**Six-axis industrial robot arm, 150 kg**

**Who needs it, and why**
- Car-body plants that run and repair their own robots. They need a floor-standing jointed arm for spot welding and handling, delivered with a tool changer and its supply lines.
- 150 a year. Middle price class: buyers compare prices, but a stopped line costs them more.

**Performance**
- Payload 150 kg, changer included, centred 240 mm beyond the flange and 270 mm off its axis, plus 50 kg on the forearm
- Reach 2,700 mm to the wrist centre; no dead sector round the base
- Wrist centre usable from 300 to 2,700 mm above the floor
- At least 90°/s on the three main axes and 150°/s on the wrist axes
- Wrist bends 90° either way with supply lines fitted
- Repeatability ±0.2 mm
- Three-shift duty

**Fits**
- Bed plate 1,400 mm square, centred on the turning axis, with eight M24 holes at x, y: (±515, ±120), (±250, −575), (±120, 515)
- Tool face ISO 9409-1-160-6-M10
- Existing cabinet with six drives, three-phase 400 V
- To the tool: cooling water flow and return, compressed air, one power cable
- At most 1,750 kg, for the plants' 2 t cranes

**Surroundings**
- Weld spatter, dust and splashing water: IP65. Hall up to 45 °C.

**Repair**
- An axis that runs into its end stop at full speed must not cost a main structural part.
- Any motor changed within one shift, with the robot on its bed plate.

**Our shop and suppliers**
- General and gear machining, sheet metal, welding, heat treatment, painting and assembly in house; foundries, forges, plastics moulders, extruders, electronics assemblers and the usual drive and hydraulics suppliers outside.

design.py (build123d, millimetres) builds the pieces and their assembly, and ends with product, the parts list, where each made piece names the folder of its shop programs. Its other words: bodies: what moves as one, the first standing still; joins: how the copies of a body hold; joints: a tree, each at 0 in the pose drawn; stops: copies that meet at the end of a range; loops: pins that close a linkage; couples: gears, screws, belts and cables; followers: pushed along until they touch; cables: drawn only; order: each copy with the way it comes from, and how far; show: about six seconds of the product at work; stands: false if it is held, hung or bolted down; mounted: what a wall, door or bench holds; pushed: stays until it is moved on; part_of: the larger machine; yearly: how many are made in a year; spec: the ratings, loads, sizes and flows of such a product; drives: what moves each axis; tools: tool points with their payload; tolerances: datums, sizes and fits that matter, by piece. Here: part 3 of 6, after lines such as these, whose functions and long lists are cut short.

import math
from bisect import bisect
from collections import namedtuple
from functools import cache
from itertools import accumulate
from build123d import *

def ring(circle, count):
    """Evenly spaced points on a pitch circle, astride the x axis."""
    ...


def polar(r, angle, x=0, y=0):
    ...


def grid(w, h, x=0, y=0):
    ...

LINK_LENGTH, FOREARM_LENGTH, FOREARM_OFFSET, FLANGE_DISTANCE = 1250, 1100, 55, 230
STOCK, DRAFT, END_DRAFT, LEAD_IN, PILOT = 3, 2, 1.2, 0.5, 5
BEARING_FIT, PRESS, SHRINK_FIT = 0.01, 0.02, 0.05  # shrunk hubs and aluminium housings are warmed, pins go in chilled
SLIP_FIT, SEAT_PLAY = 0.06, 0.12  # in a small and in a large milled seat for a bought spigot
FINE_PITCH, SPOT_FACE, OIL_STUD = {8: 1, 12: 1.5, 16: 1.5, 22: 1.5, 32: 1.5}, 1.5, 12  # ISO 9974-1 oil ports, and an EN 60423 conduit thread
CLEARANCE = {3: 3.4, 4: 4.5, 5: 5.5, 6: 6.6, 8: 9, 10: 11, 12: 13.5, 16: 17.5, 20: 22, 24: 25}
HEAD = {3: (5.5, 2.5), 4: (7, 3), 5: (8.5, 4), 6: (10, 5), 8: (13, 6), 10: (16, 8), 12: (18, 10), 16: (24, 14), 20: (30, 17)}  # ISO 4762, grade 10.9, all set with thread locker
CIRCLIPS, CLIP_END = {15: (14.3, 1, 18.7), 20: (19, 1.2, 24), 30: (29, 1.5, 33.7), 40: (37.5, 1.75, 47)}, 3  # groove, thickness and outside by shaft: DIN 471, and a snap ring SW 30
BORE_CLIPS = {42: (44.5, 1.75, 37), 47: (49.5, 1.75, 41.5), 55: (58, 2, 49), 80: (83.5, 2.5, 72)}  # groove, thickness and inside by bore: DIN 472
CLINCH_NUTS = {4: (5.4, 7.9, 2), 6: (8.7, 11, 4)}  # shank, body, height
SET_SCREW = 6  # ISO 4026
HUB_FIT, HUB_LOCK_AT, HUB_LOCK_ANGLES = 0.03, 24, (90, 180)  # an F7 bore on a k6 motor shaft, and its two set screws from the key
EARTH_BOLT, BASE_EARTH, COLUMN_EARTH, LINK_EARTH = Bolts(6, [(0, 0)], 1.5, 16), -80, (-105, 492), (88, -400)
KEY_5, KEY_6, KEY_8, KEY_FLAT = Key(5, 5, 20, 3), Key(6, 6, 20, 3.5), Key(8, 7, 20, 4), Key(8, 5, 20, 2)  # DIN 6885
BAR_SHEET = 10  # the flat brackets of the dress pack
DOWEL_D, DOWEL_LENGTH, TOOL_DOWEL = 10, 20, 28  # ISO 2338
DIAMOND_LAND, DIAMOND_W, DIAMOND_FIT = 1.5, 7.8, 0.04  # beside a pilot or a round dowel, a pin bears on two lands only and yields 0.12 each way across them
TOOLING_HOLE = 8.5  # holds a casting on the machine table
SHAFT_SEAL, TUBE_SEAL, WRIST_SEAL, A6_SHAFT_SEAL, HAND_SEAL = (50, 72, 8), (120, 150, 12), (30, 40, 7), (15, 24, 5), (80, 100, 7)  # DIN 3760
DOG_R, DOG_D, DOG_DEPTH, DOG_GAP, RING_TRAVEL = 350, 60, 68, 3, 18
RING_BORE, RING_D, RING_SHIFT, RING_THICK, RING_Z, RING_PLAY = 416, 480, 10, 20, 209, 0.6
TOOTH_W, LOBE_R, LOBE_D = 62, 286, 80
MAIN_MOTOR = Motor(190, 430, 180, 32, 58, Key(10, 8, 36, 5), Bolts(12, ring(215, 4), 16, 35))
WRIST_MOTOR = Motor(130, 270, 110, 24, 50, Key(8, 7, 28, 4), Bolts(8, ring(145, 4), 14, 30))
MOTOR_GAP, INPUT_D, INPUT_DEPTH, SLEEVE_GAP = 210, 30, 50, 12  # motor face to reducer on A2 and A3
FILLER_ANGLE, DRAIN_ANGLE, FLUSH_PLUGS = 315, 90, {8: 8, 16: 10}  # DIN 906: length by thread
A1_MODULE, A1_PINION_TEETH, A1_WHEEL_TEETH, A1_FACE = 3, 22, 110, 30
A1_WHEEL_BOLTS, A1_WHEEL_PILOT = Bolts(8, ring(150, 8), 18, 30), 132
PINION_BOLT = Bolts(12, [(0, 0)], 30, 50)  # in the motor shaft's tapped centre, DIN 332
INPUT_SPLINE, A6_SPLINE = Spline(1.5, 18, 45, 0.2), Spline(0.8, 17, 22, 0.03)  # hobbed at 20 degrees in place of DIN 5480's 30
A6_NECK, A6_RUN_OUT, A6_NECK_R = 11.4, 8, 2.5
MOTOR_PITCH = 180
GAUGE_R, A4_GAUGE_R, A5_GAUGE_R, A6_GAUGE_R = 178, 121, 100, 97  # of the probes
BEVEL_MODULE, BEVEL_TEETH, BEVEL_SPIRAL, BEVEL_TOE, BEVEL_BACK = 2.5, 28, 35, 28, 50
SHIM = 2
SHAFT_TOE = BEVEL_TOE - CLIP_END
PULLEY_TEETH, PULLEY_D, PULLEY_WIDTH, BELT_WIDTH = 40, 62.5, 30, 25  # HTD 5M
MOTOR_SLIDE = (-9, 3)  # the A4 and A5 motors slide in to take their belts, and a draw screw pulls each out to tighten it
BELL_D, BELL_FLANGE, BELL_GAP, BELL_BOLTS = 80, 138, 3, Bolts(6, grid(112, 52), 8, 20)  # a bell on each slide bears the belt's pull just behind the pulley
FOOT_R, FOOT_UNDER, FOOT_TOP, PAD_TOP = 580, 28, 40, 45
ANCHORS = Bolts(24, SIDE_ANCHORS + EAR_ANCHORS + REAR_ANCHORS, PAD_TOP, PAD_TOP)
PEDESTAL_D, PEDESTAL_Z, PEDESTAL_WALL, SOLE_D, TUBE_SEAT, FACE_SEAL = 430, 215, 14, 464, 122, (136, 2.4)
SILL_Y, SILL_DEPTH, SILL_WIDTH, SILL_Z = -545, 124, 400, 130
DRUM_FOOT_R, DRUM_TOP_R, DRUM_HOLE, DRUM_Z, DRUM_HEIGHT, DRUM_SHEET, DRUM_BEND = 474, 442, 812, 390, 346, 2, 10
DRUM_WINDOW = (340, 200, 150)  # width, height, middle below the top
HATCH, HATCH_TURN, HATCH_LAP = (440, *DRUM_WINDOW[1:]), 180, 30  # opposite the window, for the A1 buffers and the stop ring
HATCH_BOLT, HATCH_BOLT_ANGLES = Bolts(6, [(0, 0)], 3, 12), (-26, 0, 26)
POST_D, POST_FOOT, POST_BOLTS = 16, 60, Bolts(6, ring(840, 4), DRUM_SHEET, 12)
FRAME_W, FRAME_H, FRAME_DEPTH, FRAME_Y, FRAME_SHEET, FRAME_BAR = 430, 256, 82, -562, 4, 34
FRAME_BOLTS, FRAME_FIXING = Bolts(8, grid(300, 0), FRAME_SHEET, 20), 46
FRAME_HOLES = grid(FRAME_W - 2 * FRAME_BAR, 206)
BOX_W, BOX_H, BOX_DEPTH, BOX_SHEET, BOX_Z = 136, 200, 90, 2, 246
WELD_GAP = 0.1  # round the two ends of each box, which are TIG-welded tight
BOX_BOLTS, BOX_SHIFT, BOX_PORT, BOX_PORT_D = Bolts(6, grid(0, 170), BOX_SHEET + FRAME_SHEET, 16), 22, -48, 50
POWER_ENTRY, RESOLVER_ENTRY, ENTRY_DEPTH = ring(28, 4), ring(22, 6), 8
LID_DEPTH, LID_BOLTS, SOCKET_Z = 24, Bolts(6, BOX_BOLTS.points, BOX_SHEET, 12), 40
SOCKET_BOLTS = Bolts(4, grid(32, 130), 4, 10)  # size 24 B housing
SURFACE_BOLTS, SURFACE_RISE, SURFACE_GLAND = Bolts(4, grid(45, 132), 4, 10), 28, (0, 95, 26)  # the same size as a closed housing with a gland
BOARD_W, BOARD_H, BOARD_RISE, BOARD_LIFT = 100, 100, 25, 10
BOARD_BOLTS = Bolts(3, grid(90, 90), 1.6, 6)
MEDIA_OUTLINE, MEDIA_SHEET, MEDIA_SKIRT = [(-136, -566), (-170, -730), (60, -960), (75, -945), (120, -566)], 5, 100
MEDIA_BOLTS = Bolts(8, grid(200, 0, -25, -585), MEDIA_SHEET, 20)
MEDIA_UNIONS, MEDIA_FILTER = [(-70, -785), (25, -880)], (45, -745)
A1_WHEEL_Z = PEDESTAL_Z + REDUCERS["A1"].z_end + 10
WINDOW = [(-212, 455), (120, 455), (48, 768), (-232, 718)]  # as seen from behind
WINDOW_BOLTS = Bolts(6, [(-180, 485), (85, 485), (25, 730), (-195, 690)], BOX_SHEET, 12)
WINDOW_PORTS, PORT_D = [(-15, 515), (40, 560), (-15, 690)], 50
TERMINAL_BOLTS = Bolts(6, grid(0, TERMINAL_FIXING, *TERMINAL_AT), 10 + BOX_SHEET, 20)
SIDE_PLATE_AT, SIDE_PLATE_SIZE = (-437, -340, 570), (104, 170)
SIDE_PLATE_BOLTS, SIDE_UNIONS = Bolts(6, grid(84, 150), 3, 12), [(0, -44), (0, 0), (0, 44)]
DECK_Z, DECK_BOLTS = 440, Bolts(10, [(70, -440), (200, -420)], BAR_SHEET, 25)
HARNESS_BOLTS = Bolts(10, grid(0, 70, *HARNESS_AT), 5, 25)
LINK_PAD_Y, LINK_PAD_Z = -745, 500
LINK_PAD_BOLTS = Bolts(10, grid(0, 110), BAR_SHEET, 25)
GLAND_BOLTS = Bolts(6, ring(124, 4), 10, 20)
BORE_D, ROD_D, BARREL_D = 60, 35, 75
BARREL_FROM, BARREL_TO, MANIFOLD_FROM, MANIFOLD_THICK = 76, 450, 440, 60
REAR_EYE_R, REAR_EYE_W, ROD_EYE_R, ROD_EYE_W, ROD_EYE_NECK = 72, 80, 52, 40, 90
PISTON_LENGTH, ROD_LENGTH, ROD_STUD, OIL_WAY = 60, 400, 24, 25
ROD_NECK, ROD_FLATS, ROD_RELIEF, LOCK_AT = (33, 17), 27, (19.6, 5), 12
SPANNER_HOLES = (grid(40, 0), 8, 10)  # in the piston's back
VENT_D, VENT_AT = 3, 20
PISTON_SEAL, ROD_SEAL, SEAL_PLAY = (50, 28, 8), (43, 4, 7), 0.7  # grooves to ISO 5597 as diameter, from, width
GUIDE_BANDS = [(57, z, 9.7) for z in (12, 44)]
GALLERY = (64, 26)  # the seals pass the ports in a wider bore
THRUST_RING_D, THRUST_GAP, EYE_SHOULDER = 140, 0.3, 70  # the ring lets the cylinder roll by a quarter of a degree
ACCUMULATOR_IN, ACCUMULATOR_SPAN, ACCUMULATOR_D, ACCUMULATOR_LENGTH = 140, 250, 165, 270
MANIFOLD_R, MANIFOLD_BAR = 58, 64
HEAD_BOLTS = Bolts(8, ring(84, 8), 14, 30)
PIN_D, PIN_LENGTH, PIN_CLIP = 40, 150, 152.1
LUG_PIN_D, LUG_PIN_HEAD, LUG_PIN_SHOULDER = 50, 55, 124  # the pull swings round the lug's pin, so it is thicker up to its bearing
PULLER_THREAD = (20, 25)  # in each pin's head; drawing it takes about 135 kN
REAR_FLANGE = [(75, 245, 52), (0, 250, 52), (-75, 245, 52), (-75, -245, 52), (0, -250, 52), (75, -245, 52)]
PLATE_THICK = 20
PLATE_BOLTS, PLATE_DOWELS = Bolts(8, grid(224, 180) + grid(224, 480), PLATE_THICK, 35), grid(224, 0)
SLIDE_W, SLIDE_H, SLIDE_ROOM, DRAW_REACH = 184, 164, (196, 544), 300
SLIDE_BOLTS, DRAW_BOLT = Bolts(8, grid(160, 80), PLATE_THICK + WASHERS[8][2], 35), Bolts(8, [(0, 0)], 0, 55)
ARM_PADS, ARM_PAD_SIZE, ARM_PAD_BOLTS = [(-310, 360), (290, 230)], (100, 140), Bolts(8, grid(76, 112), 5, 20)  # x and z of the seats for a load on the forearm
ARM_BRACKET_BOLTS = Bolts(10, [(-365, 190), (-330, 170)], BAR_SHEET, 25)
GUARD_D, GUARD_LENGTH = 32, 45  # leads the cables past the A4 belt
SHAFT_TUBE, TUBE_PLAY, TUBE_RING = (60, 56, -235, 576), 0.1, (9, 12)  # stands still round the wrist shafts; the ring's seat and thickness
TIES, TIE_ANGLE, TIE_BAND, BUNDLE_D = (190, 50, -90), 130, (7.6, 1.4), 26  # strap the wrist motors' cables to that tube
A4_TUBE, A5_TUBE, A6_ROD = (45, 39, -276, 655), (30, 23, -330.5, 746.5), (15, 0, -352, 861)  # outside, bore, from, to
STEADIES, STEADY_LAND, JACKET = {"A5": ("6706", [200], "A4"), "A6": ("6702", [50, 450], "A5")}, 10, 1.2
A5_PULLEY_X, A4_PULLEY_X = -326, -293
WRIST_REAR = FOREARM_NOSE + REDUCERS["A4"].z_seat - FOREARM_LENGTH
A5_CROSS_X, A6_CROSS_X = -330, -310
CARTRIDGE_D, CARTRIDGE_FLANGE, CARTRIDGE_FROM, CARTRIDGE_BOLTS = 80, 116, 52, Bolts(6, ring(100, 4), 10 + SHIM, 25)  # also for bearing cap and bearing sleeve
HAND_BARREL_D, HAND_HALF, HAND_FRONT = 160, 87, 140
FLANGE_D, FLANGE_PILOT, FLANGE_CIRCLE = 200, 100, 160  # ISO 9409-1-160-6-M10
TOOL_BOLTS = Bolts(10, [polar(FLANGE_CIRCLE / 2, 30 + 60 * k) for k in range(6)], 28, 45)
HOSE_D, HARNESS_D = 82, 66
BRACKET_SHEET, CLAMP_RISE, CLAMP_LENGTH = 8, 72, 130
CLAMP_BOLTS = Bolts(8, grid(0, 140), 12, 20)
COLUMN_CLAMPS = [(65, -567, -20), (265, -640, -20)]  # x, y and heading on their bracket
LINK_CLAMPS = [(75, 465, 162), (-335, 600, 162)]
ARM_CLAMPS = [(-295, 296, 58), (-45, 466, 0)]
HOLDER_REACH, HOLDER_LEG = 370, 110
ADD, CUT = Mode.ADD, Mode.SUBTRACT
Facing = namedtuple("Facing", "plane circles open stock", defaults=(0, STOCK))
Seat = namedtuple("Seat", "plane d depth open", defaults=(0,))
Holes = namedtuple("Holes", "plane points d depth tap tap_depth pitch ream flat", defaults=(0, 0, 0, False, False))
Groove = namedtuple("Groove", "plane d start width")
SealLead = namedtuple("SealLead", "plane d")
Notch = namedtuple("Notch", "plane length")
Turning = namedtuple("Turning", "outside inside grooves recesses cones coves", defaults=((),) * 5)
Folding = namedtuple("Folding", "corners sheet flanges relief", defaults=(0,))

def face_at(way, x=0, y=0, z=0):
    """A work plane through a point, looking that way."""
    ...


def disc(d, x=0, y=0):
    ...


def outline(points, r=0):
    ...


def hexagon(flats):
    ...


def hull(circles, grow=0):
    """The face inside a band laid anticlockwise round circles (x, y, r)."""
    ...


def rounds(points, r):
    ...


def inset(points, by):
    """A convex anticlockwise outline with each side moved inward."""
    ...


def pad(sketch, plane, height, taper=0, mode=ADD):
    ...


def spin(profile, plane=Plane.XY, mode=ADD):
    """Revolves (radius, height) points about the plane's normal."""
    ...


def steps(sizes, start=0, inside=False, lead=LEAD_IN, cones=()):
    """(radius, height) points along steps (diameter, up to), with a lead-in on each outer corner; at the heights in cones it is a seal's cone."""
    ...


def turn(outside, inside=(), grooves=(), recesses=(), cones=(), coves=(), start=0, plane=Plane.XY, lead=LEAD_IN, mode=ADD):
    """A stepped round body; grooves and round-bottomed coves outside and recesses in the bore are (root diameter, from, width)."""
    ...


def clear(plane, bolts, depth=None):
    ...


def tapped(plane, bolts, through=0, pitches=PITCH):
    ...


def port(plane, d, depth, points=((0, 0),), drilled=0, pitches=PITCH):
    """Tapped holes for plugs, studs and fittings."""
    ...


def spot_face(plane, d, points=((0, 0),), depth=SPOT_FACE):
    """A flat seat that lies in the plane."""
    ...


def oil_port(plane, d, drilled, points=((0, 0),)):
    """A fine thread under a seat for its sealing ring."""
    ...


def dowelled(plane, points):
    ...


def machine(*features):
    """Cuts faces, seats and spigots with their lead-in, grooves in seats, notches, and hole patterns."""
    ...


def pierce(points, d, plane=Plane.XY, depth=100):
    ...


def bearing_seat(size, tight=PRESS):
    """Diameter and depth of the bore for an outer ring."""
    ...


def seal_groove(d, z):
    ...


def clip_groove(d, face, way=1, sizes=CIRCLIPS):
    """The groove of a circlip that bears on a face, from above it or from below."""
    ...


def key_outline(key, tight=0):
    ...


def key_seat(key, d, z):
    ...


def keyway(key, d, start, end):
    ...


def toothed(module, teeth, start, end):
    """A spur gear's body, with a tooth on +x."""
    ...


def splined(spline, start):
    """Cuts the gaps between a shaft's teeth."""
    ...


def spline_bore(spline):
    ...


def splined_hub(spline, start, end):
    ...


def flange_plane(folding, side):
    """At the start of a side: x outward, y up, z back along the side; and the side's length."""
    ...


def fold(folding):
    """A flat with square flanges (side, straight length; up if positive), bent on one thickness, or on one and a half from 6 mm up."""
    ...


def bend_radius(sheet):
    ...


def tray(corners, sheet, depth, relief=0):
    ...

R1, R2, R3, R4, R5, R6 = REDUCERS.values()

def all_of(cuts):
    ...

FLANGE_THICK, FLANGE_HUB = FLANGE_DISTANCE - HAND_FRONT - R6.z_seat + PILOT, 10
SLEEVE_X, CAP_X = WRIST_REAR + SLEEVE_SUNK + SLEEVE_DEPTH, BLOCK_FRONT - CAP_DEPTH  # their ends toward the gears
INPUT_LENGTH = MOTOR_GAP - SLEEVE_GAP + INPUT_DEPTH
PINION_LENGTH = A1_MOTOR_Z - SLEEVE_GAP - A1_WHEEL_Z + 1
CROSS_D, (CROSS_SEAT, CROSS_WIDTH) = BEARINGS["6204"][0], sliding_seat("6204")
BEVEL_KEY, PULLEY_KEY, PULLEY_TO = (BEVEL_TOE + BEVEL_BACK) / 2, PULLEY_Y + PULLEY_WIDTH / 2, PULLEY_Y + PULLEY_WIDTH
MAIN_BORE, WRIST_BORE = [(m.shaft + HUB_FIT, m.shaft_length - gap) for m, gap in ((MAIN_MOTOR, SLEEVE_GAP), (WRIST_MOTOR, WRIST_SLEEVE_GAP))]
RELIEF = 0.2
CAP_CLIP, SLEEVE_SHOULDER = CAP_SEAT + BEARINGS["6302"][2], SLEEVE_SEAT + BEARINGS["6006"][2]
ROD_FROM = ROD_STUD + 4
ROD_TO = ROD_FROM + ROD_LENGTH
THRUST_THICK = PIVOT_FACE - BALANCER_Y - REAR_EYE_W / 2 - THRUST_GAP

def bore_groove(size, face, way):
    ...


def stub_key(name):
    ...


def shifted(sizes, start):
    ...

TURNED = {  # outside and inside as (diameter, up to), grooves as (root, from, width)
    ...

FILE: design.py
    "piston": Turning([(BORE_D - 0.5, PISTON_LENGTH)], (), [PISTON_SEAL, *GUIDE_BANDS]),
    "piston rod": Turning([(ROD_STUD, ROD_FROM), (ROD_D, ROD_TO - ROD_NECK[1]), (ROD_NECK[0], ROD_TO), (ROD_STUD, ROD_TO + ROD_FROM)], cones=[ROD_TO - ROD_NECK[1]],
                          coves=[(ROD_RELIEF[0], z, ROD_RELIEF[1]) for z in (ROD_FROM - ROD_RELIEF[1], ROD_TO)]),
    "cylinder head": Turning([(BORE_D - 0.04, 22), (102, 22 + HEAD_BOLTS.grip)], [(ROD_D + 0.06, 22 + HEAD_BOLTS.grip)], [seal_groove(BORE_D, 11)], [ROD_SEAL]),
    "balancer pin": Turning([(52, 8), (PIN_D + BEARING_FIT, 8 + PIN_LENGTH)], (), [clip_groove(PIN_D, PIN_CLIP)]),
    "lug pin": Turning([(LUG_PIN_HEAD, 8), (LUG_PIN_D + BEARING_FIT, LUG_PIN_SHOULDER), (PIN_D + BEARING_FIT, 8 + PIN_LENGTH)], (), [clip_groove(PIN_D, PIN_CLIP)]),
    "thrust ring": Turning([(THRUST_RING_D, THRUST_THICK), (EYE_SHOULDER + 0.1, 20)], [(50, 20)]),
    "cable guard": Turning([(GUARD_D, 14), (GUARD_D + 3, 14 + GUARD_LENGTH)], [(GUARD_D - 6, 14 + GUARD_LENGTH)], [(GUARD_D - 2, 12.15, 1.85)]),
}


def turned(name):
    with BuildPart() as piece:
        turn(*TURNED[name])
    return piece.part

TEETH = {"a1 wheel": (A1_MODULE, A1_WHEEL_TEETH, 0, A1_FACE), "a1 pinion": (A1_MODULE, A1_PINION_TEETH, PINION_LENGTH - A1_FACE - 2, PINION_LENGTH)}


def gear_blank(name):
    """Teeth, hub and bore."""
    (outside, inside, *_), (module, teeth, *_) = TURNED[name], TEETH[name]
    toothed(*TEETH[name])
    turn([(min(d, module * (teeth - 4)), end) for d, end in outside], lead=0.3)
    bore = [p for p in steps(inside, inside=True) if p[0]]
    spin([(0, 0), *bore, (0, bore[-1][1])], mode=CUT)


def length_of(name):
    return TURNED[name].outside[-1][1]


def motor_keyway(motor):
    return motor.key, motor.shaft, 0, (MAIN_BORE if motor is MAIN_MOTOR else WRIST_BORE)[1] - 3


def hub_locks(name):
    """The set screws' threads, through to the motor shaft."""
    (d, _), (bore, _) = TURNED[name].outside[0], TURNED[name].inside[0]
    return [port(Plane(Rot(0, 0, angle) * face_at("+X", d / 2, 0, HUB_LOCK_AT).location), SET_SCREW, (d - bore) / 2) for angle in HUB_LOCK_ANGLES]


def make_cable_tube():
    return turned("cable tube")


def post_holes():
    return [tapped(face_at("+Z", z=length_of("drum post")), POST_BOLTS._replace(points=[(0, 0)]))]


def make_drum_post():
    with BuildPart() as post:
        turn(*TURNED["drum post"])
        machine(*post_holes())
    return post.part


def notch_post_holes():
    return [dowelled(face_at("+Z", z=length_of("notch post")), [(0, 0)])]


def make_notch_post():
    with BuildPart() as post:
        turn(*TURNED["notch post"])
        machine(*notch_post_holes())
    return post.part


def make_stop_dog():
    return turned("stop dog")


def make_stop_ring():
    with BuildPart() as stop_ring:
        pad(disc(RING_D, RING_SHIFT), Plane.XY, RING_THICK)
        pad(outline(grid(DOG_R + 15, TOOTH_W, (DOG_R + 15) / 2), 8), Plane.XY, RING_THICK)
        pad(disc(LOBE_D, LOBE_R), Plane.XY, RING_THICK)
        pierce([(0, 0)], RING_BORE + RING_PLAY)
    return stop_ring.part


def make_cable_guard():
    return turned("cable guard")


def make_shaft_tube():
    d, bore, start, end = SHAFT_TUBE
    with BuildPart() as tube:
        turn([(d, end - start)], [(bore, end - start)], lead=0)
    return tube.part


def make_tube_ring():
    return turned("tube ring")


def a1_wheel_holes():
    return [clear(face_at("-Z"), A1_WHEEL_BOLTS), Holes(face_at("-Z"), ring(230, 12), 25, A1_WHEEL_BOLTS.grip + 1)]


def make_a1_wheel():
    with BuildPart() as wheel:
        gear_blank("a1 wheel")
        machine(*a1_wheel_holes())
    return wheel.part


def pinion_holes():
    seat = face_at("+Z", z=MAIN_BORE[1] + PINION_BOLT.grip)
    return [spot_face(seat, 20, depth=PINION_LENGTH - seat.origin.Z), clear(seat, PINION_BOLT)]


def make_a1_pinion():
    with BuildPart() as pinion:
        gear_blank("a1 pinion")
        keyway(*motor_keyway(MAIN_MOTOR))
        machine(*pinion_holes())
    return pinion.part


def make_input_shaft():
    with BuildPart() as shaft:
        turn(*TURNED["input shaft"])
        keyway(*motor_keyway(MAIN_MOTOR))
        machine(*hub_locks("input shaft"))
        splined(INPUT_SPLINE, INPUT_LENGTH - INPUT_SPLINE.length)
    return shaft.part


def stub_shaft(name):
    with BuildPart() as shaft:
        turn(*TURNED[name])
        keyway(*motor_keyway(WRIST_MOTOR))
        machine(*hub_locks(name))
        key_seat(KEY_8, INPUT_D, stub_key(name))
    return shaft.part


def make_a4_stub_shaft():
    return stub_shaft("a4 stub shaft")


def make_a5_stub_shaft():
    return stub_shaft("a5 stub shaft")


def bell_holes(name):
    return [clear(face_at("+Z", z=length_of(name) - PILOT), BELL_BOLTS)]


def bearing_bell(name):
    with BuildPart() as housing:
        turn(*TURNED[name])
        machine(*bell_holes(name))
    return housing.part


def make_a4_bell():
    return bearing_bell("a4 bell")


def make_a5_bell():
    return bearing_bell("a5 bell")


def coupling_hole():
    return Holes(face_at("+Z", z=length_of("a6 coupling")), [(0, 0)], spline_bore(A6_SPLINE), length_of("a6 coupling") - WRIST_BORE[1] + 1)


def make_a6_coupling():
    with BuildPart() as coupling:
        turn(*TURNED["a6 coupling"])
        keyway(*motor_keyway(WRIST_MOTOR))
        machine(coupling_hole(), *hub_locks("a6 coupling"))
        splined_hub(A6_SPLINE, WRIST_BORE[1], length_of("a6 coupling"))
    return coupling.part


A5_APEX, A6_APEX, A5_BEARING_X = [FOREARM_LENGTH + x for x in (A5_CROSS_X, A6_CROSS_X, SLEEVE_X - SLEEVE_SHOULDER)]
LONG_SHAFTS = {  # tube, key, and where along the forearm the keys sit
    "A4": (A4_TUBE, KEY_FLAT, [A4_TUBE[2] + 12, A4_TUBE[3] - 15]),
    "A5": (A5_TUBE, KEY_FLAT, [A5_PULLEY_X + PULLEY_WIDTH / 2, A5_APEX - BEVEL_KEY]),
    "A6": (A6_ROD, KEY_5, [A6_APEX + BEVEL_KEY]),
}
SHAFT_CLIPS = {  # the face that each circlip bears on, and the side that it lies on; two shut in each mitre gear with its bearing
    "A5": [(A5_BEARING_X, -1), (A5_APEX - BEVEL_TOE, 1), (A5_PULLEY_X, -1)],
    "A6": [(A6_APEX + BEVEL_TOE, -1), (A6_ROD[3] - CLIP_END, 1)],
}
RELIEVED = {"A5": (A4_TUBE[2], FOREARM_LENGTH + WRIST_REAR), "A6": (A6_ROD[2], A6_APEX + BEVEL_TOE - 5)}  # so that a ring is pressed only over its own seat
A6_SEAL_X = A5_TUBE[3] - A6_SHAFT_SEAL[2] / 2


def reliefs(axis):
    """(diameter, from, length) between a long shaft's seats."""
    if axis not in RELIEVED:
        return []
    (d, _, start, _), (first, last) = LONG_SHAFTS[axis][0], RELIEVED[axis]
    ends = [first, *(x + side * STEADY_LAND / 2 for x in STEADIES[axis][1] + [A6_SEAL_X] * (axis == "A6") for side in (-1, 1)), last]
    return [(d - RELIEF, a - start, b - a) for a, b in zip(ends[::2], ends[1::2])]


def shaft_grooves(axis):
    d, _, start, _ = LONG_SHAFTS[axis][0]
    return reliefs(axis) + [clip_groove(d, x - start, way) for x, way in SHAFT_CLIPS.get(axis, ())]


def shaft_bores(axis):
    """The A5 tube's mouth holds the seal of the A6 shaft."""
    _, bore, start, end = LONG_SHAFTS[axis][0]
    return shifted([(bore, end - A6_SHAFT_SEAL[2]), (A6_SHAFT_SEAL[1], end)] if axis == "A5" else [(bore, end)], start)


def long_shaft(axis):
    (d, _, start, end), key, seats = LONG_SHAFTS[axis]
    with BuildPart() as shaft:
        turn([(d, end - start)], shaft_bores(axis), shaft_grooves(axis))
        for x in seats:
            key_seat(key, d, x - start)
        if axis == "A6":
            splined(A6_SPLINE, 0)
            neck = hull(rounds(grid(d, A6_RUN_OUT, (A6_NECK + d) / 2 + A6_NECK_R, A6_SPLINE.length + A6_RUN_OUT / 2), A6_NECK_R))
            revolve(Plane.XZ * neck, Axis.Z, mode=CUT)
    return shaft.part


def make_a4_shaft():
    return long_shaft("A4")


def make_a5_shaft():
    return long_shaft("A5")


def make_a6_shaft():
    return long_shaft("A6")


def flange_holes(name, bolts):
    return [clear(face_at("+Z", z=length_of(name)), bolts, bolts.grip)]


def flanged(name, bolts):
    with BuildPart() as piece:
        turn(*TURNED[name])
        machine(*flange_holes(name, bolts))
    return piece.part


def make_bearing_cap():
    return flanged("bearing cap", CARTRIDGE_BOLTS)


def make_bearing_sleeve():
    return flanged("bearing sleeve", CARTRIDGE_BOLTS)


def flange_shim_outline():
    return (disc(CARTRIDGE_FLANGE) - [disc(CARTRIDGE_D + 2), *[disc(CLEARANCE[CARTRIDGE_BOLTS.d], *p) for p in CARTRIDGE_BOLTS.points]]).faces()[0]


def make_flange_shim():
    with BuildPart() as shim:
        pad(flange_shim_outline(), Plane.XY, SHIM)
    return shim.part


def make_cartridge():
    return flanged("cartridge", CARTRIDGE_BOLTS)


def make_cylinder_head():
    return flanged("cylinder head", HEAD_BOLTS)


def make_cross_shaft():
    with BuildPart() as shaft:
        turn(*TURNED["cross shaft"])
        for y in (BEVEL_KEY, PULLEY_KEY):
            key_seat(KEY_6, CROSS_D, y - SHAFT_TOE)
    return shaft.part


def tool_flange_holes():
    front, back = face_at("+Z", z=FLANGE_THICK), face_at("-Z", z=PILOT)
    return {"tool side": [tapped(front, TOOL_BOLTS), dowelled(front, [(FLANGE_CIRCLE / 2, 0)])], "reducer side": [clear(back, R6.output), dowelled(back, [(R6.dowel, 0)])]}


def flange_notch():
    return Notch(Plane((0, A6_GAUGE_R - 4, FLANGE_HUB), (0, 1, 0), (0, 0, -1)), 10)


def make_tool_flange():
    with BuildPart() as flange:
        turn(*TURNED["tool flange"])
        machine(*all_of(tool_flange_holes()), flange_notch())
    return flange.part


PLATE_TOP, ROUGH_SEAT = face_at("+Z", z=PLATE_THICK), WRIST_MOTOR.spigot - 4


def wrist_motor_seat():
    return [Seat(PLATE_TOP, WRIST_MOTOR.spigot + SLIP_FIT, PLATE_THICK + 0.5, ROUGH_SEAT), tapped(PLATE_TOP, WRIST_MOTOR.bolts, PLATE_THICK)]


def motor_plate_outline():
    """The outer motors reach through windows to their slides."""
    slack, tight = MOTOR_SLIDE
    windows = [outline(grid(WRIST_MOTOR.side + 1, WRIST_MOTOR.side + 1 + tight - slack, 0, side * (MOTOR_PITCH + (slack + tight) / 2)), 12) for side in (-1, 1)]
    return (hull(REAR_FLANGE) - [disc(ROUGH_SEAT), *windows]).faces()[0]


def slide_slots():
    return [rounds([(x, y + side * (MOTOR_PITCH + end)) for end in MOTOR_SLIDE], CLEARANCE[SLIDE_BOLTS.d] / 2) for side in (-1, 1) for x, y in SLIDE_BOLTS.points]


def motor_plate_cuts():
    return [*wrist_motor_seat(), clear(PLATE_TOP, PLATE_BOLTS), dowelled(PLATE_TOP, PLATE_DOWELS)._replace(depth=PLATE_THICK + 1)]


def make_motor_plate():
    with BuildPart() as plate:
        pad(motor_plate_outline(), Plane.XY, PLATE_THICK)
        for slot in slide_slots():
            pad(hull(slot), Plane.XY, PLATE_THICK, mode=CUT)
        machine(*motor_plate_cuts())
    return plate.part


def motor_slide_outline():
    return (outline(grid(SLIDE_W, SLIDE_H), 30) - disc(ROUGH_SEAT)).faces()[0]


def motor_slide_cuts():
    return [*wrist_motor_seat(), tapped(PLATE_TOP, SLIDE_BOLTS, PLATE_THICK), tapped(face_at("+Y", 0, SLIDE_H / 2, PLATE_THICK / 2), DRAW_BOLT, (SLIDE_H - ROUGH_SEAT) / 2),
            tapped(face_at("-Z"), BELL_BOLTS)]


def make_motor_slide():
    with BuildPart() as slide:
        pad(motor_slide_outline(), Plane.XY, PLATE_THICK)
        machine(*motor_slide_cuts())
    return slide.part


# ================================================================ counterbalance
EYE_SEAT, EYE_BEARING = bearing_seat("22208")
ACCUMULATORS = grid(0, ACCUMULATOR_SPAN, ACCUMULATOR_IN)
BAR_END, BAR_SIDE = (ACCUMULATOR_SPAN + MANIFOLD_BAR) / 2, ACCUMULATOR_IN + MANIFOLD_BAR / 2
MANIFOLD_PORTS = {  # what shuts each oil way, its seat, its thread and its depth
    "Filling valve": (face_at("+Y", ACCUMULATOR_IN, BAR_END - SPOT_FACE, OIL_WAY), 16, BAR_END), "Oil plug": (face_at("-Y", ACCUMULATOR_IN, SPOT_FACE - BAR_END, OIL_WAY), 16, BAR_END),
    "Rupture disc": (face_at("+X", BAR_SIDE - SPOT_FACE, 0, OIL_WAY), 16, BAR_SIDE - 30), "Pressure gauge": (face_at("-X", SPOT_FACE - MANIFOLD_R, 0, OIL_WAY), 12, MANIFOLD_R - 30),
}
ACCUMULATOR_SEAT, ACCUMULATOR_THREAD = face_at("-Z", z=SPOT_FACE), 22
PISTON_LOCK, EYE_LOCK = face_at("+Y", 0, GUIDE_BANDS[1][0] / 2, PISTON_LENGTH - LOCK_AT), face_at("+Z", LOCK_AT - ROD_EYE_NECK, 0, ROD_EYE_W)  # a guide band covers the first


def lock_hole(plane, across):
    """A set screw's thread, through to the rod's."""
    return port(plane, SET_SCREW, (across - ROD_STUD) / 2)


def piston_holes():
    """The rod's thread is blind, so that no oil passes along it."""
    return [port(face_at("+Z", z=PISTON_LENGTH), ROD_STUD, ROD_FROM), lock_hole(PISTON_LOCK, GUIDE_BANDS[1][0]), Holes(face_at("-Z"), *SPANNER_HOLES)]


def make_piston():
    with BuildPart() as piston:
        turn(*TURNED["piston"])
        machine(*piston_holes())
    return piston.part


def rod_flats():
    return [Facing(Plane((side * ROD_FLATS / 2, 0, ROD_TO - ROD_NECK[1] + 11), (0, 0, 1), (side, 0, 0)), rounds(grid(0, ROD_D), 10)) for side in (1, -1)]


def make_piston_rod():
    with BuildPart() as rod:
        turn(*TURNED["piston rod"])
        machine(*rod_flats())
    return rod.part


def puller_hole():
    return port(face_at("-Z"), *PULLER_THREAD)


def make_balancer_pin():
    with BuildPart() as pin:
        turn(*TURNED["balancer pin"])
        machine(puller_hole())
    return pin.part


def make_lug_pin():
    with BuildPart() as pin:
        turn(*TURNED["lug pin"])
        machine(puller_hole())
    return pin.part


def make_thrust_ring():
    return turned("thrust ring")


def eye_seats(width):
    top, depth = face_at("+Z", z=width), (width + EYE_BEARING) / 2
    return [Seat(top, EYE_SEAT, depth, 50), Seat(face_at("-Z"), EYE_SHOULDER, width - depth + 0.5, 50)]


def rear_eye_outline():
    return hull([(0, 0, REAR_EYE_R), *rounds(grid(0, 80, BARREL_FROM - 10), 10)])


def make_rear_eye():
    with BuildPart() as eye:
        pad(rear_eye_outline(), Plane.XY, REAR_EYE_W)
        machine(*eye_seats(REAR_EYE_W))
    return eye.part


def rod_eye_outline():
    return hull([(0, 0, ROD_EYE_R), *rounds(grid(0, 36, 6 - ROD_EYE_NECK)[::-1], 6)])


def rod_eye_holes():
    return [port(face_at("-X", -ROD_EYE_NECK, 0, ROD_EYE_W / 2), ROD_STUD, ROD_STUD + 2), lock_hole(EYE_LOCK, ROD_EYE_W)]


def rod_eye_groove():
    """For the circlip that holds the bearing against its shoulder"""
    return Groove(face_at("+Z", z=ROD_EYE_W), *bore_groove("22208", (EYE_BEARING - ROD_EYE_W) / 2, 1))


def make_rod_eye():
    with BuildPart() as eye:
        pad(rod_eye_outline(), Plane.XY, ROD_EYE_W)
        machine(*eye_seats(ROD_EYE_W), rod_eye_groove(), *rod_eye_holes())
    return eye.part


def barrel_vent():
    """Lets the room behind the piston breathe and drain; the seal never reaches it."""
    return Holes(face_at("-Y", 0, -BARREL_D / 2, VENT_AT), [(0, 0)], VENT_D, 10)


def make_barrel():
    with BuildPart() as barrel:
        turn([(BARREL_D, BARREL_TO - BARREL_FROM)], [(BORE_D, BARREL_TO - BARREL_FROM)], lead=0)
        machine(barrel_vent(), SealLead(face_at("+Z", z=BARREL_TO - BARREL_FROM), BORE_D))
    return barrel.part


def manifold_outline():
    half = [(-MANIFOLD_R, MANIFOLD_R), (BAR_SIDE - MANIFOLD_BAR, 45), (BAR_SIDE - MANIFOLD_BAR, BAR_END), (BAR_SIDE, BAR_END)]
    return outline(half + [(x, -y) for x, y in half[::-1]], 18)


def manifold_cuts():
    rear, front, socket = face_at("-Z"), face_at("+Z", z=MANIFOLD_THICK), BARREL_TO - MANIFOLD_FROM
    return {"tooling": [Holes(front, grid(0, 56, 80), TOOLING_HOLE, MANIFOLD_THICK + 1)],
            "barrel side": [Seat(rear, BARREL_D + 0.2, socket, 52), Seat(rear.offset(-socket), *GALLERY, 52),
                            Seat(rear.offset(-socket - GALLERY[1]), BORE_D, MANIFOLD_THICK - socket - GALLERY[1] + 0.5, 52)],
            "head side": [SealLead(front, BORE_D)],
            "jig": [*oil_port(ACCUMULATOR_SEAT, ACCUMULATOR_THREAD, OIL_WAY - 4, ACCUMULATORS), tapped(front, HEAD_BOLTS), *[h for way in MANIFOLD_PORTS.values() for h in oil_port(*way)]]}


def make_manifold():
    with BuildPart() as manifold:
        pad(manifold_outline(), Plane.XY, MANIFOLD_THICK)
        machine(*all_of(manifold_cuts()))
    return manifold.part


# ================================================================ sheet pieces
def drum_mandrel():
    """The drum's inside and its outside, from its top flange to its rim: each two lines and the arc between them."""
    lean = math.degrees(math.atan2(DRUM_FOOT_R - DRUM_TOP_R, DRUM_HEIGHT))
    centre = (DRUM_TOP_R - DRUM_BEND, DRUM_BEND)
    side = lambda out: [(DRUM_HOLE / 2, -out), *(arc := [polar(DRUM_BEND + out, a, *centre) for a in (-90, -45 - lean / 2, -lean)]), polar(DRUM_HEIGHT - DRUM_BEND - DRUM_SHEET - 1, 90 - lean, *arc[2])]
    return side(0), side(DRUM_SHEET)


def on_drum(z, out=0):
    """(radius, depth) of the drum's outside."""
    (r0, z0), (r1, z1) = drum_mandrel()[1][3:]
    return r0 + (r1 - r0) * (z - z0) / (z1 - z0) + out, z


def hatch_fixings(turned_by=0):
    """Square to the cone, above and below the opening."""
    normal = (0, 1, on_drum(0)[0] - on_drum(1)[0])
    return [Plane(Rot(0, 0, turned_by + angle) * Plane((0, *on_drum(HATCH[2] + side * (HATCH[1] + HATCH_LAP) / 2)), (1, 0, 0), normal).location) for angle in HATCH_BOLT_ANGLES for side in (-1, 1)]


def drum_holes():
    return [clear(face_at("-Z", z=-DRUM_SHEET), POST_BOLTS),
            *[Holes(face_at(way, 0, side * (DRUM_FOOT_R + 5), DRUM_WINDOW[2]), grid(120, 246), TOOLING_HOLE, 50) for way, side in (("+Y", 1), ("-Y", -1))],
            *[Holes(plane, HATCH_BOLT.points, CLINCH_NUTS[HATCH_BOLT.d][0], 2 * DRUM_SHEET) for plane in hatch_fixings(HATCH_TURN)]]


def drum_windows():
    """The window behind the connection frame, and the hatch."""
    return [(Plane((0, side * DRUM_FOOT_R, middle), (0, 0, 1), (0, side, 0)), rounds(grid(height - 40, width - 40), 20)) for (width, height, middle), side in ((DRUM_WINDOW, 1), (HATCH, -1))]


def make_drum():
    inside, outside = drum_mandrel()
    with BuildPart() as drum:
        with BuildSketch(Plane.XZ):
            with BuildLine():
                for side in (inside, outside):
                    ThreePointArc(*side[1:4])
                Polyline(inside[1], inside[0], outside[0], outside[1])
                Polyline(inside[3], inside[4], outside[4], outside[3])
            make_face()
        revolve(axis=Axis.Z)
        for plane, circles in drum_windows():
            pad(hull(circles), plane.offset(-100), 110, mode=CUT)
        machine(*drum_holes())
    return drum.part


def hatch_holes():
    return [clear(plane.offset(HATCH_BOLT.grip), HATCH_BOLT) for plane in hatch_fixings()]


def make_drum_hatch():
    width, height, middle = HATCH
    with BuildPart() as hatch:
        spin([on_drum(z, out) for out, z in grid(HATCH_BOLT.grip, DRUM_HEIGHT, HATCH_BOLT.grip / 2, middle)])
        pad(outline(grid(width + 2 * HATCH_LAP, height + 2 * HATCH_LAP)), face_at("+Y", z=middle), FOOT_R, mode=Mode.INTERSECT)
        machine(*hatch_holes())
    return hatch.part


HARNESS_RISE = 82
FOLDED = {
    "frame": tray(grid(FRAME_W, FRAME_H), FRAME_SHEET, FRAME_DEPTH),
    "box": Folding(grid(BOX_W - 4 * BOX_SHEET, BOX_H), BOX_SHEET, [(side, BOX_DEPTH - 2 * BOX_SHEET) for side in (1, 3)], -BOX_SHEET),
    "lid": tray(grid(BOX_W + 4 * BOX_SHEET + 2, BOX_H + 4 * BOX_SHEET + 2), BOX_SHEET, LID_DEPTH),  # its flat covers the box's whole rim
    "column box": tray(inset(WINDOW, 5), BOX_SHEET, 120, 30),  # open corners clear the punch
    "media plate": Folding(MEDIA_OUTLINE, MEDIA_SHEET, [(1, -MEDIA_SKIRT)]),
    "harness bracket": Folding(grid(64, 156), HARNESS_BOLTS.grip, [(1, 145)]),
    "hose holder": Folding([(0, -40), (HOLDER_REACH - 90, -40), (HOLDER_REACH - 45, -92), (HOLDER_REACH, -92), (HOLDER_REACH, 92), (HOLDER_REACH - 45, 92), (HOLDER_REACH - 90, 40), (0, 40)],
                           BRACKET_SHEET, [(3, HOLDER_LEG)]),
}
MOTOR_SOCKET = face_at("+X", BOX_W / 2, 0, SOCKET_Z).location * Rot(0, 0, 90)
DATA_SOCKET = face_at("-X", -BOX_W / 2, 70, SOCKET_Z).location
SPARE_SOCKET = face_at("-X", -BOX_W / 2, -25, SOCKET_Z).location
SKIRT, SKIRT_LENGTH = flange_plane(FOLDED["media plate"], 1)
MEDIA_SOCKET = SKIRT.location * face_at("+X", 2 * MEDIA_SHEET, -58, -SKIRT_LENGTH / 2).location
HARNESS_GLAND = face_at("+X", 32 + 2 * HARNESS_BOLTS.grip, 0, HARNESS_RISE).location
HOLDER_CLAMP = face_at("+X", HOLDER_REACH + BRACKET_SHEET + bend_radius(BRACKET_SHEET), 0, HOLDER_LEG - 10).location * Rot(0, 0, 90)
LID_TOP, LID_FOAM = BOX_DEPTH + 2 * BOX_SHEET, 3  # the pillars stop the lid with its foam squeezed by a third
BOARD_POINTS = [(x, y + BOARD_RISE) for x, y in BOARD_BOLTS.points]
STANDOFF_HOLE = 4.2


def sheet_threads(name):
    """The tapped holes of each sheet piece."""
    through = lambda place, bolts, t: tapped(Plane(place), bolts, t)
    clamps = lambda spots: [through(Pos(x, y, BAR_SHEET) * Rot(0, 0, a), CLAMP_BOLTS, BAR_SHEET) for x, y, a in spots]
    return {
        "media plate": [through(MEDIA_SOCKET, SURFACE_BOLTS, MEDIA_SHEET)],
        "hose holder": [through(HOLDER_CLAMP, CLAMP_BOLTS, BRACKET_SHEET)],
        "column bracket": clamps(COLUMN_CLAMPS), "link bracket": clamps(LINK_CLAMPS), "forearm bracket": clamps(ARM_CLAMPS),
    }[name]


def frame_side(side):
    return Plane((side * FRAME_W / 2, BOX_Z - SILL_Z - FRAME_H / 2, FRAME_FIXING), (0, 0, -side), (side, 0, 0))


def socket_window(place):
    pad(outline(grid(35, 112), 4), Plane(place).offset(-6), 8, mode=CUT)


def make_connection_frame():
    with BuildPart() as frame:
        fold(FOLDED["frame"])
        pad(outline(grid(FRAME_W - 2 * FRAME_BAR, FRAME_H - 2 * FRAME_BAR), 6), Plane.XY, FRAME_SHEET, mode=CUT)
        pierce(FRAME_HOLES, CLEARANCE[6], depth=FRAME_SHEET)
        for points, size in ((FRAME_BOLTS.points, FRAME_BOLTS.d), ([(-BASE_EARTH, 0)], EARTH_BOLT.d)):
            for way, d in (("-Y", CLEARANCE[size]), ("+Y", 2 * size)):  # the upper holes let the driver through
                pierce(points, d, face_at(way, z=FRAME_FIXING), FRAME_H)
        for side in (1, -1):
            pierce([(0, BOX_PORT)], BOX_PORT_D, frame_side(side).offset(-10))
            pierce(BOX_BOLTS.points, CLEARANCE[6], frame_side(side).offset(-10))
    return frame.part


def junction_tray(side):
    fold(FOLDED["box"])
    pierce(BOX_BOLTS.points, CLEARANCE[6], face_at("+Z", side * BOX_SHIFT), BOX_SHEET)
    pierce([(side * BOX_SHIFT, BOX_PORT)], BOX_PORT_D, depth=BOX_SHEET)


def make_motor_box():
    with BuildPart() as box:
        junction_tray(1)
        socket_window(MOTOR_SOCKET)
        pierce(SOCKET_BOLTS.points, CLINCH_NUTS[4][0], Plane(MOTOR_SOCKET).offset(-5), 10)
    return box.part


def make_data_box():
    with BuildPart() as box:
        junction_tray(-1)
        for place in (DATA_SOCKET, SPARE_SOCKET):
            pierce([(0, 0)], CLEARANCE[16], Plane(place).offset(-5), 10)
        pierce(BOARD_POINTS, STANDOFF_HOLE, depth=BOX_SHEET)
    return box.part


def make_box_end():
    height = BOX_DEPTH - BOX_SHEET - WELD_GAP
    with BuildPart() as end:
        pad(outline(grid(BOX_W - 2 * (BOX_SHEET + WELD_GAP), height, 0, BOX_DEPTH - height / 2)), Plane.XY, BOX_SHEET)
        fillet(end.edges().filter_by(Axis.Z).group_by(Axis.Y)[0], BOX_SHEET)
    return end.part


def make_box_lid():
    with BuildPart() as lid:
        fold(FOLDED["lid"])
        pierce(LID_BOLTS.points, CLEARANCE[6], face_at("+Z", -BOX_SHIFT), BOX_SHEET)
    return lid.part


def make_column_box():
    with BuildPart() as box:
        fold(FOLDED["column box"])
        pierce(WINDOW_BOLTS.points + TERMINAL_BOLTS.points + [COLUMN_EARTH], CLEARANCE[6], depth=BOX_SHEET)
        pierce(WINDOW_PORTS, PORT_D, depth=BOX_SHEET)
    return box.part


def make_side_plate():
    with BuildPart() as plate:
        pad(outline(grid(*SIDE_PLATE_SIZE), 8), Plane.XY, SIDE_PLATE_BOLTS.grip)
        pierce(SIDE_PLATE_BOLTS.points, CLEARANCE[6])
        pierce(SIDE_UNIONS, CLEARANCE[16])
    return plate.part


def make_pad_cover():
    with BuildPart() as cover:
        pad(outline(grid(*ARM_PAD_SIZE), 5), Plane.XY, ARM_PAD_BOLTS.grip)
        pierce(ARM_PAD_BOLTS.points, CLEARANCE[ARM_PAD_BOLTS.d])
    return cover.part

def make_media_plate():
    with BuildPart() as plate:
        fold(FOLDED["media plate"])
        pierce(MEDIA_BOLTS.points, CLEARANCE[8])
        pierce([*MEDIA_UNIONS, MEDIA_FILTER], CLEARANCE[16])
        machine(*sheet_threads("media plate"))
    return plate.part


def make_harness_bracket():
    with BuildPart() as bracket:
        fold(FOLDED["harness bracket"])
        pierce(grid(0, math.dist(*HARNESS_BOLTS.points)), CLEARANCE[10], depth=10)
        pierce([(0, 0)], HARNESS_D + 4, Plane(HARNESS_GLAND).offset(-10))
        pierce(GLAND_BOLTS.points, CLINCH_NUTS[6][0], Plane(HARNESS_GLAND).offset(-10))
    return bracket.part


def make_hose_holder():
    with BuildPart() as holder:
        fold(FOLDED["hose holder"])
        pad(disc(FLANGE_D), Plane.XY, BRACKET_SHEET)
        pierce([(0, 0)], FLANGE_PILOT + 0.5)
        pierce([*TOOL_BOLTS.points, (FLANGE_CIRCLE / 2, 0)], CLEARANCE[10])
        machine(*sheet_threads("hose holder"))
    return holder.part


def clamp_bracket(name, fixing, clamps):
    """A flat bar from its two fixing holes past each clamp, with a cross piece under each."""
    middle = tuple((a + b) / 2 for a, b in zip(*fixing))
    spine = sorted([middle] + [c[:2] for c in clamps]) if name == "link bracket" else [middle] + [c[:2] for c in clamps]
    with BuildPart() as bracket:
        pad(hull(rounds(fixing, 20)), Plane.XY, BAR_SHEET)
        for ends in zip(spine, spine[1:]):
            pad(hull(rounds(ends, 26)), Plane.XY, BAR_SHEET)
        for x, y, heading in clamps:
            pad(hull(rounds([polar(v, heading + 90, x, y) for _, v in CLAMP_BOLTS.points], 18)), Plane.XY, BAR_SHEET)
        pierce(fixing, CLEARANCE[10])
        machine(*sheet_threads(name))
    return bracket.part


def make_column_bracket():
    return clamp_bracket("column bracket", DECK_BOLTS.points, COLUMN_CLAMPS)


def make_link_bracket():
    return clamp_bracket("link bracket", [(x, z + LINK_PAD_Z) for x, z in LINK_PAD_BOLTS.points], LINK_CLAMPS)


def make_forearm_bracket():
    return clamp_bracket("forearm bracket", ARM_BRACKET_BOLTS.points, ARM_CLAMPS)


def make_resolver_board():
    with BuildPart() as board:
        pad(outline(grid(BOARD_W, BOARD_H)), Plane.XY, BOARD_BOLTS.grip)
        pierce(BOARD_BOLTS.points, 3.2)
    return board.part


# ================================================================ bought parts
def round_part(outside, inside=(), start=0, lead=LEAD_IN):
    with BuildPart() as part:
        turn(outside, inside, start=start, lead=lead)
    return part.part


def sleeve(bore, d, length, start=0):
    return round_part([(d, start + length)], [(bore, start + length)], start, 0.3)


@cache
def make_screw(d, length):
    head, socket = HEAD[d]
    with BuildPart() as screw:
        spin([(0, -length), (0.42 * d, -length), (d / 2, 0.08 * d - length), (d / 2, 0), (head / 2, 0), (head / 2, 0.9 * d), (head / 2 - 0.1 * d, d), (0, d)])
        pad(hexagon(socket), face_at("-Z", z=d), 0.55 * d, mode=CUT)
    return screw.part


def make_anchor_bolt():
    with BuildPart() as bolt:
        turn([(ANCHORS.d, 0), (56, 5)], start=-ANCHORS.length)  # the shank goes on into the cell's bed plate
        pad(hexagon(36), face_at("+Z", z=5), 15)
    return bolt.part


def make_thin_nut():
    with BuildPart() as nut:
        pad(hexagon(24), Plane.XY, 8)
        pierce([(0, 0)], 16)
    return nut.part


def make_key(key):
    with BuildPart() as part:
        pad(key_outline(key), Plane.XY, key.h)
    return part.part


def make_diamond_pin(length):
    """From its head, which is relieved along x, to its round shank, which is pressed in."""
    head = length - DOWEL_LENGTH / 2
    half = [(DIAMOND_LAND / 2, -DOWEL_D / 2), (DIAMOND_W / 2, 0), (DIAMOND_LAND / 2, DOWEL_D / 2)]
    with BuildPart() as pin:
        turn([(DOWEL_D - DIAMOND_FIT, head), (DOWEL_D + PRESS, length)], lead=1)
        pad(disc(2 * DOWEL_D) - outline(half + [(-x, -y) for x, y in half]), Plane.XY, head, mode=CUT)
    return pin.part


def make_o_ring(sealed_bore):
    with BuildPart() as seal:
        Torus(sealed_bore / 2 - 0.9, 1.5)
    return seal.part


def make_inner_ring(bore, d, width):
    """With its row of balls or rollers as a rib; ISO 492 puts the bore under its size."""
    land, row = bore + 0.32 * (d - bore), bore + 0.7 * (d - bore)
    return round_part([(land, 0.25 * width), (row, 0.75 * width), (land, width)], [(bore - BEARING_FIT, width)], lead=0.3)


def make_outer_ring(bore, d, width):
    land, row = bore + 0.32 * (d - bore) + 0.1, bore + 0.7 * (d - bore) + 0.1
    return round_part([(d, width)], [(land, 0.25 * width - 0.05), (row, 0.75 * width + 0.05), (land, width)], lead=0.3)


def make_steady(bore, d, width):
    return sleeve(bore - BEARING_FIT, d - 0.04, width)


def make_jacket(bore, d, width):
    """Takes up the scatter of the tube's drawn bore, and is oiled to slide in."""
    return sleeve(d, d + 2 * JACKET, width)


def make_circlip(d):
    root, thick, outside = CIRCLIPS[d]
    with BuildPart() as clip:
        pad(disc(outside), Plane.XY, thick)
        pierce([(0, 0)], root)
        pad(outline(grid(12, d / 10, -d / 2)), Plane.XY, thick, mode=CUT)
    return clip.part


def make_bore_clip(d):
    root, thick, inside = BORE_CLIPS[d]
    with BuildPart() as clip:
        pad(disc(root), Plane.XY, thick)
        pierce([(0, 0)], inside)
        pad(outline(grid(12, d / 4, -d / 2)), Plane.XY, thick, mode=CUT)
    return clip.part


def make_set_screw():
    with BuildPart() as screw:
        turn([(SET_SCREW, 0)], start=-SET_SCREW, lead=0.6)
        pad(hexagon(3), face_at("-Z"), 3, mode=CUT)
    return screw.part


def make_clinch_nut(d):
    shank, across, height = CLINCH_NUTS[d]
    return round_part([(shank, 0), (across, height)], [(d, height)], -0.9, 0)


def pillar_holes():
    return [port(plane, 6, 12) for plane in (face_at("-Z"), face_at("+Z", z=BOX_DEPTH))]


def make_lid_pillar():
    with BuildPart() as pillar:
        pad(hexagon(10), Plane.XY, BOX_DEPTH)
        machine(*pillar_holes())
    return pillar.part


def make_lid_gasket():
    with BuildPart() as gasket:
        pad(outline(grid(BOX_W + 2, BOX_H + 2), 1), Plane.XY, LID_FOAM)
        pad(outline(grid(BOX_W - 12, BOX_H - 12), 2), Plane.XY, LID_FOAM, mode=CUT)
    return gasket.part


def make_earth_lug():
    with BuildPart() as lug:
        pad(hull([(0, 0, 6), (11, 0, 3)]), Plane.XY, EARTH_BOLT.grip)
        turn([(7, 20)], start=10, plane=face_at("+X", z=4))
        pierce([(0, 0)], CLEARANCE[6])
    return lug.part


BUNDLE_R = (SHAFT_TUBE[0] + BUNDLE_D) / 2


def make_cable_tie():
    circles, (width, thick) = [(0, 0, SHAFT_TUBE[0] / 2), (BUNDLE_R, 0, BUNDLE_D / 2)], TIE_BAND
    with BuildPart() as tie:
        pad(hull(circles, thick), face_at("+Z", z=-width / 2), width)
        pad(outline(grid(5, 8, BUNDLE_R + BUNDLE_D / 2 + 2)), face_at("+Z", z=-width / 2 - 1), width + 2)
        pad(hull(circles), face_at("+Z", z=-width), 2 * width, mode=CUT)
    return tie.part


def make_grommet(hole):
    """Lines the edge of a cable port."""
    return round_part([(hole + 0.2, 0), (hole + 8, 3)], [(hole - 3, 3)], -8, 0.3)


def make_cable_entry(*patterns):
    """Shuts a box's port and grips each cable; patterns are (points, cable diameter)."""
    with BuildPart() as entry:
        turn([(BOX_PORT_D + 1.4, 0), (BOX_PORT_D + 8, 3)], start=-ENTRY_DEPTH, lead=0.3)
        for points, d in patterns:
            pierce(points, d, face_at("+Z", z=-ENTRY_DEPTH))
    return entry.part


def make_u_cup(bore, d, groove):
    """Its lips look along +z, toward the oil."""
    a, b, height = bore / 2, d / 2, groove - SEAL_PLAY
    with BuildPart() as seal:
        spin([(a, 0), (b, 0), (b, height / 2), (b + 0.4, height), (b - 1, height), ((a + b) / 2, height / 2), (a + 1, height), (a - 0.4, height), (a, height / 2)])
    return seal.part


def make_guide_band():
    root, _, width = GUIDE_BANDS[0]
    with BuildPart() as band:
        turn([(BORE_D - 0.06, width - 0.1)], [(root, width - 0.1)], start=0.1, lead=0.3)
        pad(outline(grid(10, 2, BORE_D / 2)), Plane.XY, width, mode=CUT)
    return band.part


def make_lip_seal(bore, d, width):
    with BuildPart() as seal:
        spin([(d / 2, 0), (d / 2, width), (bore / 2 + 1, width), (bore / 2 - 0.2, 2), (bore / 2 + 1.5, 1), (bore / 2 + 2.2, width - 2), (d / 2 - 1.5, width - 2), (d / 2 - 1.5, 0)])
    return seal.part


def motor_rooms(m):
    """(diameter, from, to) of the front bearing, stator, rear bearing, brake and resolver."""
    at = lambda share: round(share * m.length)
    return [(2 * m.shaft + 8, 4, 20), (round(0.86 * m.side), 30, at(0.62)), (2 * m.shaft + 8, at(0.62) + 6, at(0.62) + 22), (round(0.7 * m.side), at(0.62) + 26, at(0.86)), (52, at(0.88), at(0.97))]


def make_motor_housing(m):
    octagon = lambda flats: outline(ring(flats / math.cos(math.pi / 8), 8), 6)
    seams = [round(share * m.length) for share in (0.12, 0.64, 0.9)]
    with BuildPart() as housing:
        pad(outline(grid(m.side, m.side), 14), Plane.XY, m.bolts.grip)
        turn([(m.spigot - 0.02, 0)], start=-4)
        pad(octagon(m.side - 4), Plane.XY, seams[2])
        for start, end in zip([0, *seams], seams):
            pad(octagon(m.side), face_at("+Z", z=start + 2), end - start - 2)
        pad(octagon(0.86 * m.side), face_at("+Z", z=seams[2]), m.length - seams[2], 4)
        turn([(40, m.length + 10)], start=m.length - 1)
        pad(disc(m.shaft + 4), face_at("+Z", z=-5), 0.97 * m.length + 5, mode=CUT)
        for d, start, end in motor_rooms(m):
            pad(disc(d), face_at("+Z", z=start), end - start, mode=CUT)
        pierce(m.bolts.points, CLEARANCE[m.bolts.d], depth=m.bolts.grip)
    return housing.part


def shaft_centre():
    return tapped(face_at("-Z", z=-MAIN_MOTOR.shaft_length), PINION_BOLT)


def make_motor_rotor(m):
    _, (d, start, end), *_ = motor_rooms(m)
    with BuildPart() as rotor:
        turn([(m.shaft + BEARING_FIT, -2), (m.shaft + 3, start + 15), (d / 2, end - 15), (m.shaft + 3, round(0.96 * m.length))], start=-m.shaft_length)
        pad(key_outline(m.key), face_at("+X", m.shaft / 2 - m.key.sunk, 0, m.key.length / 2 + 4 - m.shaft_length), m.key.h)
        if m is MAIN_MOTOR:
            machine(shaft_centre())
    return rotor.part


def make_motor_stator(m):
    d, start, end = motor_rooms(m)[1]
    return round_part([(d - 14, start + 18), (d, end - 18), (d - 14, end - 2)], [(d / 2 + 12, start + 18), (d / 2 + 1.5, end - 18), (d / 2 + 12, end - 2)], start + 2)


def make_motor_bearing(m):
    d, start, end = motor_rooms(m)[0]
    return sleeve(m.shaft + 3.05, d, end - start)


def make_motor_brake(m):
    d, start, end = motor_rooms(m)[3]
    return round_part([(d - 10, start + 12), (d, end)], [(m.shaft + 4, end)], start + 2)


def make_motor_resolver(m):
    d, start, end = motor_rooms(m)[4]
    return sleeve(m.shaft + 4, d, end - start, start)


def make_motor_plug():
    with BuildPart() as plug:
        pad(outline(grid(30, 30), 4), Plane.XY, 6)
        turn([(25, 42)], lead=3)
        turn([(23, 18), (28, 52), (22, 64)], plane=face_at("+X", z=28))
    return plug.part


def race_width(r):
    return (r.race - r.core) / 2


def o_ring_groove(r):
    """The case's sealed diameter and where its groove begins."""
    return (r.nose, r.z_flange - 12) if r is R5 else (r.spigot, r.z_seat + 6)


def reducer_ports(r):
    """Filler and drain, between the case's screws; A1 stands upright and drains at its nose."""
    d, rim = 16 if r in (R1, R2, R3) else 8, (r.flange, (r.z_flange + r.z_seat) / 2)
    spots = ((FILLER_ANGLE, *rim), (DRAIN_ANGLE, *((r.nose, r.z_race - 8) if r is R1 else rim)))
    return [port(Plane(Rot(0, 0, angle) * face_at("+X", across / 2, 0, z).location), d, FLUSH_PLUGS[d], drilled=(across - r.core) / 2, pitches=FINE_PITCH) for angle, across, z in spots]


def make_reducer_case(r):
    w, (sealed, groove) = race_width(r), o_ring_groove(r)
    with BuildPart() as case:
        turn([(r.nose - 0.03, r.z_flange), (r.flange, r.z_seat), (r.spigot - 0.03, r.z_end)],
             [(r.out + 1, r.z_race + 1), (r.race, r.z_race + 1 + w), (r.core + 8, r.z_end - w), (r.race, r.z_end)], start=r.z_nose)
        spin(grid(4, 4, sealed / 2 - 0.4, groove + 2), mode=CUT)
        pierce(r.case.points, CLEARANCE[r.case.d], face_at("+Z", z=r.z_flange), r.case.grip)
        machine(*reducer_ports(r))
        if r is R4:
            pad(outline(grid(20, 20, 0, A4_GAUGE_R - 1)), face_at("+Z", z=r.z_nose), r.z_flange - r.z_nose)
        if r in (R2, R3, R4):
            machine(Notch(Plane((0, (A4_GAUGE_R if r is R4 else GAUGE_R) - 6, r.z_nose), (0, 1, 0), (0, 0, -1)), 25))
    return case.part


def hub_start(r):
    return {400: 60, 190: 12, 136: 25, 128: 40}.get(r.out, r.z_end - INPUT_DEPTH - 10)


def make_reducer_carrier(r):
    with BuildPart() as carrier:
        turn([(r.out - 0.03, r.z_race), (r.core, r.z_end)], [(r.bore, hub_start(r) - 0.1), (r.hub + 11, hub_start(r) + 8.1), (r.hub + 0.1, r.z_end)])
        machine(dowelled(face_at("-Z"), [(r.dowel, 0)]))
        if r is R5:
            pierce(r.output.points, CLEARANCE[r.output.d])
            pierce(r.output.points, 17.5, face_at("+Z", z=r.output.grip))
        else:
            machine(tapped(face_at("-Z"), r.output))
    return carrier.part


def make_main_bearing(r):
    return sleeve(r.core + 0.1, r.race, race_width(r))


A5_INPUT_END, A6_INPUT_END = PULLEY_TO - HAND_HALF + PILOT, HAND_FRONT + R6.z_seat - BEVEL_TOE + SHIM  # where the circlips bear


def make_reducer_input(r):
    start = hub_start(r)
    collar = (r.hub + 10, start + 8)
    with BuildPart() as hub:
        if r is R1:
            seat = A1_WHEEL_Z - PEDESTAL_Z
            turn([collar, (r.hub, seat), (A1_WHEEL_PILOT - 0.03, seat + PILOT)], [(r.bore, seat + PILOT)], start=start)
            machine(tapped(face_at("+Z", z=seat), A1_WHEEL_BOLTS))
        elif r in (R5, R6):
            shoulder_z, end = (A5_INPUT_END - PULLEY_WIDTH, A5_INPUT_END) if r is R5 else (A6_INPUT_END - BEVEL_BACK + BEVEL_TOE - 2 * SHIM, A6_INPUT_END)
            turn([collar, (r.hub, shoulder_z), (CROSS_D, end + CLIP_END)], grooves=[clip_groove(CROSS_D, end)], start=start)
            key_seat(KEY_6, CROSS_D, (shoulder_z + end) / 2)
        else:
            bore = A4_TUBE[0] + 0.03 if r is R4 else spline_bore(INPUT_SPLINE)
            turn([collar, (r.hub, r.z_end)], [(bore, r.z_end)], start=start)
            if r is R4:
                keyway(KEY_8, bore, start, r.z_end)
            else:
                splined_hub(INPUT_SPLINE, start, r.z_end)
    return hub.part
